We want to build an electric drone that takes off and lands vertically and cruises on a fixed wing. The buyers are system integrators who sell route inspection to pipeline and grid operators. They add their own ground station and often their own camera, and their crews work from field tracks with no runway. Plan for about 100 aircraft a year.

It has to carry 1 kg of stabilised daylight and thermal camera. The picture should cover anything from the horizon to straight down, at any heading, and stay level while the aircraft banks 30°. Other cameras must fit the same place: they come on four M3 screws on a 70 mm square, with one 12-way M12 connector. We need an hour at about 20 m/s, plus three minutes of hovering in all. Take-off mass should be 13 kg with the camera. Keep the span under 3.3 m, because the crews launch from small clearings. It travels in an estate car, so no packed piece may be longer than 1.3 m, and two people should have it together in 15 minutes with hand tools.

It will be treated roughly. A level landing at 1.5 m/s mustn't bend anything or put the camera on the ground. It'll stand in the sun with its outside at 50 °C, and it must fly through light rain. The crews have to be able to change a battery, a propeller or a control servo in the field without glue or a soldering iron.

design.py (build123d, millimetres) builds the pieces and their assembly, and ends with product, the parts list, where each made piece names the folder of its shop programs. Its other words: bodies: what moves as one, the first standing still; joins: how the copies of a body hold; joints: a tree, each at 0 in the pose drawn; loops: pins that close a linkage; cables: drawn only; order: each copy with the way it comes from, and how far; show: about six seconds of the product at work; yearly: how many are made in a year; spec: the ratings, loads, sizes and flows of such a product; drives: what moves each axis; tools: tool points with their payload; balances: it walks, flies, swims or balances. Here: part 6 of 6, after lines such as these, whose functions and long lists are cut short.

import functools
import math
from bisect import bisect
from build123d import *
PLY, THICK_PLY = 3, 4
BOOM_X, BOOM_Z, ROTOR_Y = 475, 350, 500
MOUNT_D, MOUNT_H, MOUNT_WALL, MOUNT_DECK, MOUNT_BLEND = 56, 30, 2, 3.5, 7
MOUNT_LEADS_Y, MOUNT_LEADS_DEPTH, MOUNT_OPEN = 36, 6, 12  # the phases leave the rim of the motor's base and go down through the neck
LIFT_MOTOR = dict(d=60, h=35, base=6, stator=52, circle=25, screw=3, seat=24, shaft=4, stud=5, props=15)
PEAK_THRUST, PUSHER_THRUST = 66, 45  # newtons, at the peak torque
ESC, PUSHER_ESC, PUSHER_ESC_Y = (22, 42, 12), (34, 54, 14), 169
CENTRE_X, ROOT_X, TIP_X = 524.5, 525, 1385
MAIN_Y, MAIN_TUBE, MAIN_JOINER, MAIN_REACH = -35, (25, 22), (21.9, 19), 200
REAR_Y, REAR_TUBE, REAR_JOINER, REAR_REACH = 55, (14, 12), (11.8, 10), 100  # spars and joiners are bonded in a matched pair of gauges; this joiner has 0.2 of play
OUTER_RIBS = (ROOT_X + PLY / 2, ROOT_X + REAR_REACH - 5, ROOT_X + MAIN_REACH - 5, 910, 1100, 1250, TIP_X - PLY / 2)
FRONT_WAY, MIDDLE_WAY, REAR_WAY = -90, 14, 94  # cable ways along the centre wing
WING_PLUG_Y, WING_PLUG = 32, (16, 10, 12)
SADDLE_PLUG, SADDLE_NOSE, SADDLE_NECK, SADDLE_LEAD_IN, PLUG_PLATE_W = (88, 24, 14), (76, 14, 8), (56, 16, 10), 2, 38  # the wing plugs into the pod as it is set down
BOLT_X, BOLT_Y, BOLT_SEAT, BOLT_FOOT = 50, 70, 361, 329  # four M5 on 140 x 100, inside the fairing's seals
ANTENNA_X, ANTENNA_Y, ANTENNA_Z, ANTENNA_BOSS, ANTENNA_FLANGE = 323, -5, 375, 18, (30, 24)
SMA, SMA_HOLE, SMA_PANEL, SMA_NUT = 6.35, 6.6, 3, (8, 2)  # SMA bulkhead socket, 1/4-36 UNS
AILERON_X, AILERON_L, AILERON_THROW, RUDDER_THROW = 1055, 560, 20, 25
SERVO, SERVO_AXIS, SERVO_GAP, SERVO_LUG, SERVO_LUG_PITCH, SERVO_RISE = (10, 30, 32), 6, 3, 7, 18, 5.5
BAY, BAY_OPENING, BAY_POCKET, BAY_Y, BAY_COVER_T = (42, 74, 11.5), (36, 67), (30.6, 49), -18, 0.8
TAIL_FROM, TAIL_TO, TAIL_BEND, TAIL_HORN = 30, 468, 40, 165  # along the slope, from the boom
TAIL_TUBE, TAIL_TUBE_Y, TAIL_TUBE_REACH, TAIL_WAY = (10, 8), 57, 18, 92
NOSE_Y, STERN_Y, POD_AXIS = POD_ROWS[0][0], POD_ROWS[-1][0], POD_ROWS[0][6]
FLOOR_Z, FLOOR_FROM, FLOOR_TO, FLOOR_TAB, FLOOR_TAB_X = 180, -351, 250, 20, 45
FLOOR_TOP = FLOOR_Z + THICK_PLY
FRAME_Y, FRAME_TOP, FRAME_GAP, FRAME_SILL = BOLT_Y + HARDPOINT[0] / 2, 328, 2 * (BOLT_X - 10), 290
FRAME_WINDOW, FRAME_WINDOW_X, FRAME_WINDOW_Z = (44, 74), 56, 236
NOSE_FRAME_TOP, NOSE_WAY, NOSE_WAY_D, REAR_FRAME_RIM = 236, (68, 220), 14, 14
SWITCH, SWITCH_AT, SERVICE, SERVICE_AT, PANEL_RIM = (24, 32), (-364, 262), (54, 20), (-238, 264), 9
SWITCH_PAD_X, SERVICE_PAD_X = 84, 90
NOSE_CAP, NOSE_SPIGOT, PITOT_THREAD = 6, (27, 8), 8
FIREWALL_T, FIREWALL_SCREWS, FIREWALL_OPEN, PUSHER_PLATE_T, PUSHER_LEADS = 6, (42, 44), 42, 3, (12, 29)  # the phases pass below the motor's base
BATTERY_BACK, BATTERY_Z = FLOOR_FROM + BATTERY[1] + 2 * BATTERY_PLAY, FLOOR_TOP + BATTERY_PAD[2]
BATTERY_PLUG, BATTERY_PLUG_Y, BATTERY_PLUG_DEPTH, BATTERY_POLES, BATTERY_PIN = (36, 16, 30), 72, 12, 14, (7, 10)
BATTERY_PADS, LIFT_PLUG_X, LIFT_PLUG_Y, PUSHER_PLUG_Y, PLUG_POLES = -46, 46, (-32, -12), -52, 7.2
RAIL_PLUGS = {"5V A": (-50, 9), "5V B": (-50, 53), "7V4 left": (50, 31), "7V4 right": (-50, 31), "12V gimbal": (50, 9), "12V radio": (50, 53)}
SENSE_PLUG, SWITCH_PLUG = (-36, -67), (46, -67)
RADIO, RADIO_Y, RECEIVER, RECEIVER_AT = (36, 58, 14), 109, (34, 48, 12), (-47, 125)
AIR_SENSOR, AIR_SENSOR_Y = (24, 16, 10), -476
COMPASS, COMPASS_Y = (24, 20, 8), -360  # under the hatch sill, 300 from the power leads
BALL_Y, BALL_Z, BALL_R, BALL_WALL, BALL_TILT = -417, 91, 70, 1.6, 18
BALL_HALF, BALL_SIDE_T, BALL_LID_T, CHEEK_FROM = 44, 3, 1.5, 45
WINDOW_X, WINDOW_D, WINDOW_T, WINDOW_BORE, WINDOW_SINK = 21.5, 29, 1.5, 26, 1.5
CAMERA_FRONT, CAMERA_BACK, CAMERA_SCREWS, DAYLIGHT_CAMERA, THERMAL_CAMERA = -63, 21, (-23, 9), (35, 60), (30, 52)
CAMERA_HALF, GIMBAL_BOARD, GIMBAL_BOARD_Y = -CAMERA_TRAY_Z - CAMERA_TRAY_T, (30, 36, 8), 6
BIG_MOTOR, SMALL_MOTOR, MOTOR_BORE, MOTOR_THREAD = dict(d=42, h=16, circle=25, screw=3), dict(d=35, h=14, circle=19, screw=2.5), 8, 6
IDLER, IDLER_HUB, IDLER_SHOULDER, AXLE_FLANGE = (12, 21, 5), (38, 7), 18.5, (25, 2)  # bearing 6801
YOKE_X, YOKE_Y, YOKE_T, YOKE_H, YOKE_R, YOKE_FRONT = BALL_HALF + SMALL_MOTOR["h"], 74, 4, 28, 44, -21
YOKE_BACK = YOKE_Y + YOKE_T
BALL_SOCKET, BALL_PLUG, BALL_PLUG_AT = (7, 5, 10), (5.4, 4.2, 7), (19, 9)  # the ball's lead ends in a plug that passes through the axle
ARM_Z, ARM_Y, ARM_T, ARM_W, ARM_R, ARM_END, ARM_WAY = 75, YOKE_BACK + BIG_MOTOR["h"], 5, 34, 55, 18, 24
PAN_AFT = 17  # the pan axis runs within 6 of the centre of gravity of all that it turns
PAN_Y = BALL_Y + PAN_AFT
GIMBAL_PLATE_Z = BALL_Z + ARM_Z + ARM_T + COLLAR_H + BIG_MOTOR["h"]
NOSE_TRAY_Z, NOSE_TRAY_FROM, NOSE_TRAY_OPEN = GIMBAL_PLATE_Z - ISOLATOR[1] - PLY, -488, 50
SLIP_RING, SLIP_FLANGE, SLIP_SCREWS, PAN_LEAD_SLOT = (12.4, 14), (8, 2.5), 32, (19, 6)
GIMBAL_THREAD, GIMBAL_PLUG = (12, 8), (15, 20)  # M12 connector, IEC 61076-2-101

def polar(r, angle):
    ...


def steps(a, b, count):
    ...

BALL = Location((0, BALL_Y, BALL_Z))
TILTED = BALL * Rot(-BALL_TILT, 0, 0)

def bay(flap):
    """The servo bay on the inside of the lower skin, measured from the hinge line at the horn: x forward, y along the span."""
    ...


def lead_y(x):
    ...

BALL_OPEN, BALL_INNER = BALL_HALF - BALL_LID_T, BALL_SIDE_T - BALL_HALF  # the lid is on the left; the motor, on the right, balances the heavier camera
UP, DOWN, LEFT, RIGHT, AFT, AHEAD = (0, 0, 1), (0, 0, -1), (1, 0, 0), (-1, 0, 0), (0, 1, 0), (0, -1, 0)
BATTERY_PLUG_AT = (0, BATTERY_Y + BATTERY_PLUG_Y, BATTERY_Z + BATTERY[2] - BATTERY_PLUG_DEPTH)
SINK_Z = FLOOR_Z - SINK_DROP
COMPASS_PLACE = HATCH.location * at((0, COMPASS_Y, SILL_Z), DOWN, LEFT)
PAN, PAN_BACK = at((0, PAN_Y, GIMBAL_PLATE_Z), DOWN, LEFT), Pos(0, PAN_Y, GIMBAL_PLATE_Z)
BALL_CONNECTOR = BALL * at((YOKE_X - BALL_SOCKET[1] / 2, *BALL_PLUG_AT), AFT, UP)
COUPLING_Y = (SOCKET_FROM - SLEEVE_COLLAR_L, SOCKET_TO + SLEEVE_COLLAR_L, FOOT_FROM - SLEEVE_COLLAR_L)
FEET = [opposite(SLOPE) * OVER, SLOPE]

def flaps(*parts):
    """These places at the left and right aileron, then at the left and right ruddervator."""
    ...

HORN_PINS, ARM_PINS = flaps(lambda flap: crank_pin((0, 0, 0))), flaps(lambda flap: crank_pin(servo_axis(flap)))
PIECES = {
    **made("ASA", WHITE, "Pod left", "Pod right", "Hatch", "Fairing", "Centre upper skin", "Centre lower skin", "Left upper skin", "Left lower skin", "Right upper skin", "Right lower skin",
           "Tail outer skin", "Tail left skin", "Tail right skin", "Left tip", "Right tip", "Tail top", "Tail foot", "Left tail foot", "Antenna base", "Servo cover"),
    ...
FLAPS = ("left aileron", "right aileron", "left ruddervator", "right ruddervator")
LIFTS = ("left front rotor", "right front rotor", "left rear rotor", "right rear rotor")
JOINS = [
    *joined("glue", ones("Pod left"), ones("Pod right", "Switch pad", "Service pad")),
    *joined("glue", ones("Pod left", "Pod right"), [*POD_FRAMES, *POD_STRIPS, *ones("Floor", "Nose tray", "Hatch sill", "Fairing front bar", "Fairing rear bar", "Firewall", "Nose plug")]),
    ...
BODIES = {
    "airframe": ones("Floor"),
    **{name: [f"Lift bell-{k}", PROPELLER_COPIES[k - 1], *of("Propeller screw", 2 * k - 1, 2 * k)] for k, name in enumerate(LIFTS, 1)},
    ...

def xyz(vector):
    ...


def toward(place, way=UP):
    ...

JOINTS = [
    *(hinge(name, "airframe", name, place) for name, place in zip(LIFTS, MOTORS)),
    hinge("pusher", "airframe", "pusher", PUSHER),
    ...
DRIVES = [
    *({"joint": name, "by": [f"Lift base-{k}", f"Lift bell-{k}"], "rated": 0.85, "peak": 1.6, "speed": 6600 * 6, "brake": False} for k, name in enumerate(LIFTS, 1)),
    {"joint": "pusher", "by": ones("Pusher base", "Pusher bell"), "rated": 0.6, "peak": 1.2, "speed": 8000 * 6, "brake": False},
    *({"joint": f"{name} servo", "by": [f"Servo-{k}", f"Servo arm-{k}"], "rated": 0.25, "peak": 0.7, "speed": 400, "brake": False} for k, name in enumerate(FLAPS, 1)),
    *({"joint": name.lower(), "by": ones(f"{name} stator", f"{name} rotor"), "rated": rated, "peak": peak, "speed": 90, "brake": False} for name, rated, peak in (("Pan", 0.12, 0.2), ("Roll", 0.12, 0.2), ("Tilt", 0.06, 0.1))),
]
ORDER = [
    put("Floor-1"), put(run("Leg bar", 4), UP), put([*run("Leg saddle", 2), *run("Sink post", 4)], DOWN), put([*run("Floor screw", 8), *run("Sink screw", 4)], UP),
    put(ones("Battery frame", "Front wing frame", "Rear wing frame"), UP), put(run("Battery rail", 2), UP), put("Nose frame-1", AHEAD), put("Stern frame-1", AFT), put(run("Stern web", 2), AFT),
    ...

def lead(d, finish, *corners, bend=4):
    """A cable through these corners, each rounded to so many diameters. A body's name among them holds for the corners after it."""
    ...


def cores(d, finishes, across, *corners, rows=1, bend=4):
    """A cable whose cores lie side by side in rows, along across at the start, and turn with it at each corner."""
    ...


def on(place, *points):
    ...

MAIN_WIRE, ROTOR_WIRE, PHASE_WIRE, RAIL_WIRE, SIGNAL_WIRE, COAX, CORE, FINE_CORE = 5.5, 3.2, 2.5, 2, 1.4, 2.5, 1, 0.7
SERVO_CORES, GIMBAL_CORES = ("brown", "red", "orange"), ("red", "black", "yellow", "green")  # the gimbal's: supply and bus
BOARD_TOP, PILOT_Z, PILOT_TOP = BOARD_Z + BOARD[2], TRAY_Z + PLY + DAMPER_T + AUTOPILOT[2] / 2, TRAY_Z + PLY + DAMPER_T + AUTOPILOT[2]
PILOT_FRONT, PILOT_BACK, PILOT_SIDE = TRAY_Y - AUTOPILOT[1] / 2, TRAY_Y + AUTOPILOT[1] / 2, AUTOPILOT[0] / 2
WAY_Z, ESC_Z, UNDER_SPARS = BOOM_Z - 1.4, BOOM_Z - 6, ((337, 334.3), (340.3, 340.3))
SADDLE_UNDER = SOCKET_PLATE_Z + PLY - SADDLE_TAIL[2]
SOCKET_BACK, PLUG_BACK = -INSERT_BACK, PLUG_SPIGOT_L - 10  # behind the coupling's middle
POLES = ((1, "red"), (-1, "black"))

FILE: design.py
def from_saddle(x, k, y, z):
    """Out of the saddle plug, under the main spar (k = 0) or the rear one (1), and up into a way along the wing."""
    return (x, MIDDLE_WAY + (k - 0.5) * SADDLE_PLUG[1], UNDER_SPARS[k][0]), (x, (MAIN_Y - 15, REAR_Y + 7)[k], UNDER_SPARS[k][1]), (x, y, z)


def rotor_leads(s, k):
    """From the board and the autopilot to the saddle, through the wing and a coupling to one lift controller, and on to its motor. k: 0 in front, 1 behind."""
    way, y, x = (-1, 1)[k], (FRONT_WAY, REAR_WAY)[k], s * BOOM_X
    socket, plug, motor = COUPLING_Y[k] - way * SOCKET_BACK, COUPLING_Y[k] - way * PLUG_BACK, way * ROTOR_Y
    esc, row = motor - way * ESC[1] / 2, MIDDLE_WAY + 4 * way
    for pole, colour in POLES:
        pad, pin, z = s * (LIFT_PLUG_X + pole * PLUG_POLES / 2), s * (32 + 3 * pole), WAY_Z - 1.7 * pole
        yield lead(ROTOR_WIRE, colour, (pad, LIFT_PLUG_Y[k], BOARD_TOP), (pad, LIFT_PLUG_Y[k], 255), (pin, row, 285), (pin, row, SADDLE_UNDER))
        yield lead(ROTOR_WIRE, colour, *from_saddle(pin, k, y, z), (x, y, z), (x, socket, z))
        yield lead(ROTOR_WIRE, colour, (x + 2 * pole, plug, ESC_Z), (x + 2 * pole, esc, ESC_Z))
    lane = y - 3 * way
    yield lead(SIGNAL_WIRE, "white", (s * 17, row, PILOT_TOP), (s * 17, row, SADDLE_UNDER))
    yield lead(SIGNAL_WIRE, "white", *from_saddle(s * 17, k, lane, WAY_Z + 1), (x + 4 * s, lane, WAY_Z + 1), (x + 4 * s, socket, WAY_Z + 1))
    yield lead(SIGNAL_WIRE, "white", (x + 5 * s, plug, ESC_Z + 1), (x + 5 * s, esc, ESC_Z + 1))
    rim, outlet, drop = LIFT_MOTOR["d"] / 2 - 2.1, MOUNT_H / 2 + 3.7, MOUNT_LEADS_Y + 0.3
    for phase in (-2.6, 0, 2.6):
        yield lead(PHASE_WIRE, "black", *((x + phase, motor + v, BOOM_Z + z) for v, z in ((rim, outlet), (drop, outlet), (drop, 5), (ESC[1] / 2 - 5, ESC[2] - MOUNT_H / 2))), bend=3.2)


def servo_leads(s):
    """One side's supply and two signals to the saddle, and three cores from there to the aileron's servo and to the ruddervator's."""
    k, x = (1 - s) // 2, s * BOOM_X
    rail = RAIL_PLUGS["7V4 left" if s > 0 else "7V4 right"]
    yield from cores(RAIL_WIRE, ("red", "black"), AFT, (*rail, BOARD_TOP), (*rail, 262), (s * 24, MIDDLE_WAY + 5, 286), (s * 24, MIDDLE_WAY + 5, SADDLE_UNDER))
    yield from cores(CORE, ("orange", "orange"), AFT, (s * 10, MIDDLE_WAY, PILOT_TOP), (s * 10, MIDDLE_WAY, SADDLE_UNDER))
    into, neck = [(0, y, SERVO_RISE) for y in (BAY_Y - BAY[1], -SERVO_GAP - SERVO[2])], s * SADDLE_NECK[0] / 2
    yield from cores(CORE, SERVO_CORES, AFT, (neck, MIDDLE_WAY + 4, BOOM_Z), (neck + 8 * s, MIDDLE_WAY + 4, BOOM_Z), (s * BOLT_X, WING_PLUG_Y, BOOM_Z), (s * (CENTRE_X - WING_PLUG[2]), WING_PLUG_Y, BOOM_Z))
    yield from cores(CORE, SERVO_CORES, AFT, *((s * u, y, BOOM_Z) for u, y in ((ROOT_X + WING_PLUG[2], WING_PLUG_Y), (OUTER_RIBS[1], WING_PLUG_Y), *((u, lead_y(u)) for u in OUTER_RIBS[2:4]))), *on(flaps(bay)[k], *into))
    lane = REAR_WAY + 3
    yield from cores(CORE, SERVO_CORES, LEFT, *from_saddle(s * 10, 1, lane, WAY_Z + 1), (x - 4 * s, lane, WAY_Z + 1), (x - 4 * s, COUPLING_Y[1] - SOCKET_BACK, WAY_Z + 1))
    yield from cores(CORE, SERVO_CORES, UP, (x - 7 * s, COUPLING_Y[1] - PLUG_BACK, BOOM_Z), (x - 7 * s, COUPLING_Y[2] + PLUG_BACK, BOOM_Z))
    yield from cores(CORE, SERVO_CORES, LEFT, (x, COUPLING_Y[2] + SOCKET_BACK, BOOM_Z), *on(FEET[k], (0, TAIL_WAY, 0), (TAIL_FROM + 15, TAIL_WAY, 0)), *on(flaps(bay)[k + 2], *into))


def antenna_leads(s, port):
    neck = s * SADDLE_NECK[0] / 2
    yield lead(COAX, "brown", port, (*port[:2], 256), (s * 40, 94, 256), (s * 42, 62, 256), (s * 4, 40, 280), (s * 4, MIDDLE_WAY, 280), (s * 4, MIDDLE_WAY, SADDLE_UNDER))
    yield lead(COAX, "brown", (neck, MIDDLE_WAY - 4, BOOM_Z), (neck + 8 * s, MIDDLE_WAY - 4, BOOM_Z), (s * BOLT_X, ANTENNA_Y, BOOM_Z), (s * ANTENNA_X, ANTENNA_Y, BOOM_Z), (s * ANTENNA_X, ANTENNA_Y, ANTENNA_Z - SMA_PANEL - 8))


def pod_leads():
    esc_front, esc_back, esc_z = PUSHER_ESC_Y - PUSHER_ESC[1] / 2, PUSHER_ESC_Y + PUSHER_ESC[1] / 2, SINK_Z + PUSHER_ESC[2]
    plug_back, plug_z, behind = BATTERY_PLUG_AT[1] + BATTERY_PLUG[1] / 2, BATTERY_PLUG_AT[2] + BATTERY_PLUG[2] - 8, (BATTERY_BACK - FRAME_Y) / 2
    for pole, colour in POLES:  # the battery's leads are long enough to lay the plug behind the battery frame
        x = -pole * BATTERY_POLES / 2
        yield lead(MAIN_WIRE, colour, (x, plug_back, plug_z), (x, behind, plug_z), (x, behind, FRAME_WINDOW_Z), (x, BATTERY_PADS, FRAME_WINDOW_Z), (x, BATTERY_PADS, BOARD_TOP))
        pad, z = LIFT_PLUG_X + pole * PLUG_POLES / 2, 218 + 2 * pole
        yield lead(ROTOR_WIRE, colour, (pad, PUSHER_PLUG_Y, BOARD_TOP), (pad, PUSHER_PLUG_Y, z), (60, -36, z), (60, 88, z), (6 + 2 * pole, esc_front + 5, z), (6 + 2 * pole, esc_front + 5, esc_z))
    yield lead(SIGNAL_WIRE, "white", (-4, PILOT_BACK, PILOT_Z), (-4, esc_front + 5, PILOT_Z), (-4, esc_front + 5, esc_z))
    z, face = POD_AXIS - PUSHER_LEADS[1], STERN_Y + PUSHER_PLATE_T
    for x in (-3, 0, 3):
        yield lead(3, "black", (2 * x, esc_back - 5, esc_z), (2 * x, esc_back - 5, z), (x, STERN_Y - 30, z), (x, face + 2, z), (x, face + 4.5, z + 6.2), bend=3.2)
    for x, y in (RAIL_PLUGS["5V A"], RAIL_PLUGS["5V B"]):
        yield from cores(SIGNAL_WIRE, ("red", "black"), AFT, (x, y, BOARD_TOP), (x, y, PILOT_Z), (-PILOT_SIDE, y, PILOT_Z))
    yield lead(2.5, "grey", (*SENSE_PLUG, BOARD_TOP), (*SENSE_PLUG, PILOT_Z), (-15, -40, PILOT_Z), (-15, PILOT_FRONT, PILOT_Z))
    (x, y), radio_top = RAIL_PLUGS["12V radio"], SINK_Z + RADIO[2]
    yield from cores(SIGNAL_WIRE, ("red", "black"), LEFT, (x, y, BOARD_TOP), (x, y, 211), (x, 92, 211), (9, RADIO_Y - 6, 211), (9, RADIO_Y - 6, radio_top))

    # The leads to the nose run along the walls, outside the battery's rails
    (lane, low), (x, y), outlet = NOSE_WAY, RAIL_PLUGS["12V gimbal"], GIMBAL_PLATE_Z + SLIP_RING[1] + GIMBAL_PLUG[1] - 6
    for d, colour, dz, start in ((2.5, "red", 0, [(x, y, BOARD_TOP), (x, y, 208), (lane, -14, 208), (lane, -60, low)]),
                                 (2, "blue", -3, [(9, RADIO_Y + 3, radio_top), (9, RADIO_Y + 3, 226), (lane + 3, 96, 226), (lane + 3, -60, low - 3)]),
                                 (SIGNAL_WIRE, "white", 3, [(PILOT_SIDE, 2, PILOT_Z), (lane - 6, 2, PILOT_Z), (lane, -60, low + 3)])):
        yield lead(d, colour, *start, (lane, FLOOR_FROM - 20, low + dz), (40, PAN_Y, outlet + dz), (GIMBAL_PLUG[0] / 2, PAN_Y, outlet + dz))
    yield from cores(CORE, GIMBAL_CORES, AFT, *on(PAN_BACK, (-SLIP_RING[0] / 2, 0, 8), (4 - PAN_LEAD_SLOT[0], 0, 8), (4 - PAN_LEAD_SLOT[0], 0, 0)))
    for s, coax, serial, z in ((1, (8, RADIO_Y + 19), (2, RADIO_Y + 11), radio_top), (-1, (-37, RECEIVER_AT[1] - 14), (-38, RECEIVER_AT[1] + 12), FLOOR_TOP + RECEIVER[2])):
        yield from antenna_leads(s, (*coax, z))
        yield lead(2, "grey", (s * 14, PILOT_BACK, PILOT_Z), (s * 14, 100, PILOT_Z), (*serial, PILOT_Z), (*serial, z))
    (y, z), (x, port) = SWITCH_AT, SWITCH_PLUG
    yield from cores(CORE, ("red", "yellow", "black"), UP, (SWITCH_PAD_X - 6, y, z), (lane - 4, y, z), (lane - 4, -130, z), (x, -95, FRAME_WINDOW_Z), (x, port, FRAME_WINDOW_Z), (x, port, BOARD_TOP))
    y, z = SERVICE_AT
    yield lead(2, "grey", (SERVICE_PAD_X - 6, y, z), (lane + 2, y, z), (lane + 2, -100, PILOT_Z + 3), (lane + 2, 20, PILOT_Z + 3), (PILOT_SIDE, 20, PILOT_Z + 3))
    sensor_z, sensor_top = NOSE_TRAY_Z + PLY + AIR_SENSOR[2] / 2, NOSE_TRAY_Z + PLY + AIR_SENSOR[2]
    for dz, port, start in ((-2, -4, [(-6, AIR_SENSOR_Y, sensor_top), (-6, AIR_SENSOR_Y, low - 2), (-56, -462, low - 2)]), (2, 1, [*on(COMPASS_PLACE, (0, 0, COMPASS[2]), (0, 0, COMPASS[2] + 16)), (-58, -450, low + 8)])):
        yield lead(2, "grey", *start, (-lane, FLOOR_FROM - 20, low + dz), (-lane, -60, low + dz), (-lane, port, PILOT_Z + dz), (-PILOT_SIDE, port, PILOT_Z + dz))
    for x in (2, -2):
        stud, face = NOSE_Y + NOSE_SPIGOT[1], AIR_SENSOR_Y - AIR_SENSOR[1] / 2
        yield lead(3, "white", (x, stud, POD_AXIS), (x, stud + 25, POD_AXIS), (2 * x, face - 20, sensor_z), (2 * x, face, sensor_z))


def gimbal_leads():
    """Under the pan arm, through the roll motor, and round the yoke to the ball's socket. The ball's lead goes from its plug over the yoke and in at the axle's end. Each motor's cable has four cores.

    They are bonded along the arm and the yoke, and twist only in the two bores."""
    top, under, gap = GIMBAL_PLATE_Z - BALL_Z - 6, ARM_Z - 1.7, (BALL_R + YOKE_Y) / 2
    inside, port = (WINDOW_X + DAYLIGHT_CAMERA[0] / 2 + BALL_OPEN) / 2, CAMERA_HALF + GIMBAL_BOARD[2] - 3
    yield lead(SIGNAL_WIRE, "black", "pan arm", *on(BALL, (0, PAN_AFT + 1, top), (0, PAN_AFT + 1, under), (0, 46, under), (0, 78, 55), (0, ARM_Y - 4, 32), (0, ARM_Y - 4, BIG_MOTOR["d"] / 2)))
    for s in (1, -1):
        x, back = 1.2 * s, ARM_Y + ARM_T + 8
        arm = on(BALL, (x, PAN_AFT - 1, top), (x, PAN_AFT - 1, under), (x, 46, under), (x, 72, 58), (x, 83, 38), (x, 83, ARM_WAY), (x, back, ARM_WAY), (x, back, 0), (x / 2, ARM_Y, 0))
        rise, lane = BALL_PLUG_AT[1] * (s > 0), YOKE_X - BALL_SOCKET[1] / 2
        bend = [(s * (YOKE_X - YOKE_R + u), YOKE_Y - YOKE_R + v, z) for (u, v), z in zip((polar(YOKE_R - 1.5, a) for a in (78, 56, 34)), steps(0, rise, 3))]
        yoke = on(BALL, (0, YOKE_BACK + 4, 0), (0, gap, 0), *bend, (s * lane, 38, rise))
        if s < 0:
            yield lead(1.6, "black", "pan arm", *arm, "yoke", *yoke, *on(BALL, (-lane, SMALL_MOTOR["d"] / 2, 0)))
        else:  # supply, bus and a video pair
            colours, edge = (*GIMBAL_CORES, "blue", "white"), WINDOW_X + GIMBAL_BOARD[0] / 2
            yield from cores(FINE_CORE, colours, LEFT, "pan arm", *arm, "yoke", *yoke, *on(BALL_CONNECTOR, (0, 0, BALL_SOCKET[2])), rows=2)
            over, end = YOKE_H / 2 + 1.8, YOKE_X + YOKE_T + AXLE_FLANGE[1] + 1.2
            yield from cores(FINE_CORE, colours, LEFT, "yoke", *on(BALL_CONNECTOR, (0, 0, -BALL_PLUG[2])), *on(BALL, (lane, 0, rise), (lane, 0, over), (end, 0, over), (end, 0, 0), (BALL_HALF + 4, 0, 0)), "ball",
                             *on(TILTED, (BALL_HALF + 2.5, 0, 0), (inside, 0, 0), (inside, 0, 8), (inside, 6, port - 6), (inside, 6, port), (edge, 6, port)), rows=2, bend=3.2)
    front, side = GIMBAL_BOARD_Y - GIMBAL_BOARD[1] / 2, WINDOW_X - GIMBAL_BOARD[0] / 2
    yield lead(CORE, "grey", "ball", *on(TILTED, (WINDOW_X, front - 12, CAMERA_HALF), (WINDOW_X, front - 12, port), (WINDOW_X, front, port)))
    yield lead(CORE, "grey", "ball", *on(TILTED, (-WINDOW_X, GIMBAL_BOARD_Y, CAMERA_HALF), (-WINDOW_X, GIMBAL_BOARD_Y, port), (side, GIMBAL_BOARD_Y, port)))


# Supply rails
#   44.4 V, 150 A   battery, whose protection board cuts a short > latched anti-spark plug > 8 AWG > power board, through its 0.25 milliohm shunt. The autopilot holds the sum under 140 A.
#   44.4 V, 30 A    board J2 to J5 > 14 AWG pairs through the saddle connector, the wing and a coupling > four 40 A lift controllers > three phases each to the lift motors
#   44.4 V, 28 A    board J6 > 14 AWG pair > 60 A pusher controller > three phases to the pusher motor
#                   All five return through Q1 to Q4, whose gates a latch holds. The arming switch, on the locking plug J14, sets the latch when on and clears it when off, whatever the autopilot does.
#                   An open contact, core or plug leaves the latch as it is, and it always starts cleared. The drives have no fuses, which could drop the aircraft.
#   5 V, 2 x 3 A    two converters, J7 and J8 > autopilot, and through it the satellite receiver, compass, airspeed sensor and service socket: 1 A
#   7.4 V, 2 x 5 A  a converter for each side, J9 and J10 > saddle connector > three-core leads to one aileron and one ruddervator servo: 3 A with both stalled
#   12 V, 5 A       converter, J11 > gimbal plug and slip ring, four ways a pole > pan, roll and tilt motors with their own drivers and encoders, gimbal controller, cameras: 4.5 A at most
#   12 V, 3 A       converter, J12 > data radio alone: 0.5 A
#   Each converter limits its current, and has a fuse in its feed that breaks 1500 A. The small leads' plugs and the slack behind them aren't drawn
# Signals
#   Autopilot outputs 1 to 5 > white two-core leads > the five speed controllers' isolated inputs. Outputs 6 to 9 > servos. J13 > voltage and current inputs.
#   Gimbal bus: autopilot > gimbal plug > pan motor, and through the slip ring > roll and tilt motors and the controller. Video: cameras > controller > slip ring > radio > whip. Helical antenna > receiver.
#   Two hoses lead from the pitot to the airspeed sensor. No axis has a brake.
CABLES = [*(cable for s in (1, -1) for cable in (*rotor_leads(s, 0), *rotor_leads(s, 1), *servo_leads(s))), *pod_leads(), *gimbal_leads()]


def spin(lift, push):
    return {**{name: hand * 360 * lift for name, hand in zip(LIFTS, (-1, 1, 1, -1))}, "pusher": 360 * push}


def steer(roll, pitch):
    return {f"{name} servo": angle for name, angle in zip(FLAPS, (roll, -roll, pitch, pitch))}

product = {
    "name": "XB-12 compound-wing VTOL drone",
    "yearly": 100,
    "pieces": PIECES,
    "bodies": BODIES,
    "joins": JOINS,
    "joints": JOINTS,
    "loops": [{"between": [f"{name} link", name], "at": xyz(pin.position), "axis": toward(pin)} for name, pin in zip(FLAPS, HORN_PINS)],
    "drives": DRIVES,
    "tools": [{"on": "Gimbal plate-1", "at": xyz(BALL.position), "payload_kg": 1}],
    "balances": True,
    "cables": CABLES,
    "order": ORDER,
    "show": [
        {"move": {"pitot cover": 40}, "seconds": 0.5},
        {"move": steer(AILERON_THROW, RUDDER_THROW), "seconds": 0.6},
        {"move": steer(-AILERON_THROW, -RUDDER_THROW), "seconds": 0.7},
        {"move": {**spin(4, 0), **steer(0, 0), "tilt": BALL_TILT + 90}, "seconds": 1.5, "steady": True},
        {"move": {**spin(7, 4), "pan": 120, "tilt": BALL_TILT + 30}, "seconds": 1.5, "steady": True},
        {"move": {**spin(7, 8), **steer(12, -10), "pan": 30, "roll": 30}, "seconds": 1.2, "steady": True},
        {"move": {**spin(7, 12), **steer(0, 0), "pan": 0, "roll": 0, "tilt": 0}, "seconds": 1, "steady": True},
    ],
    "spec": {"grams": 13000, "volts": 44.4,
             "loads": [{"on": f"{end} mount-1", "newtons": PEAK_THRUST, "way": list(UP)} for end in ("Front", "Rear")] + [{"on": "Pusher plate-1", "newtons": PUSHER_THRUST, "way": list(AHEAD)}]},
}
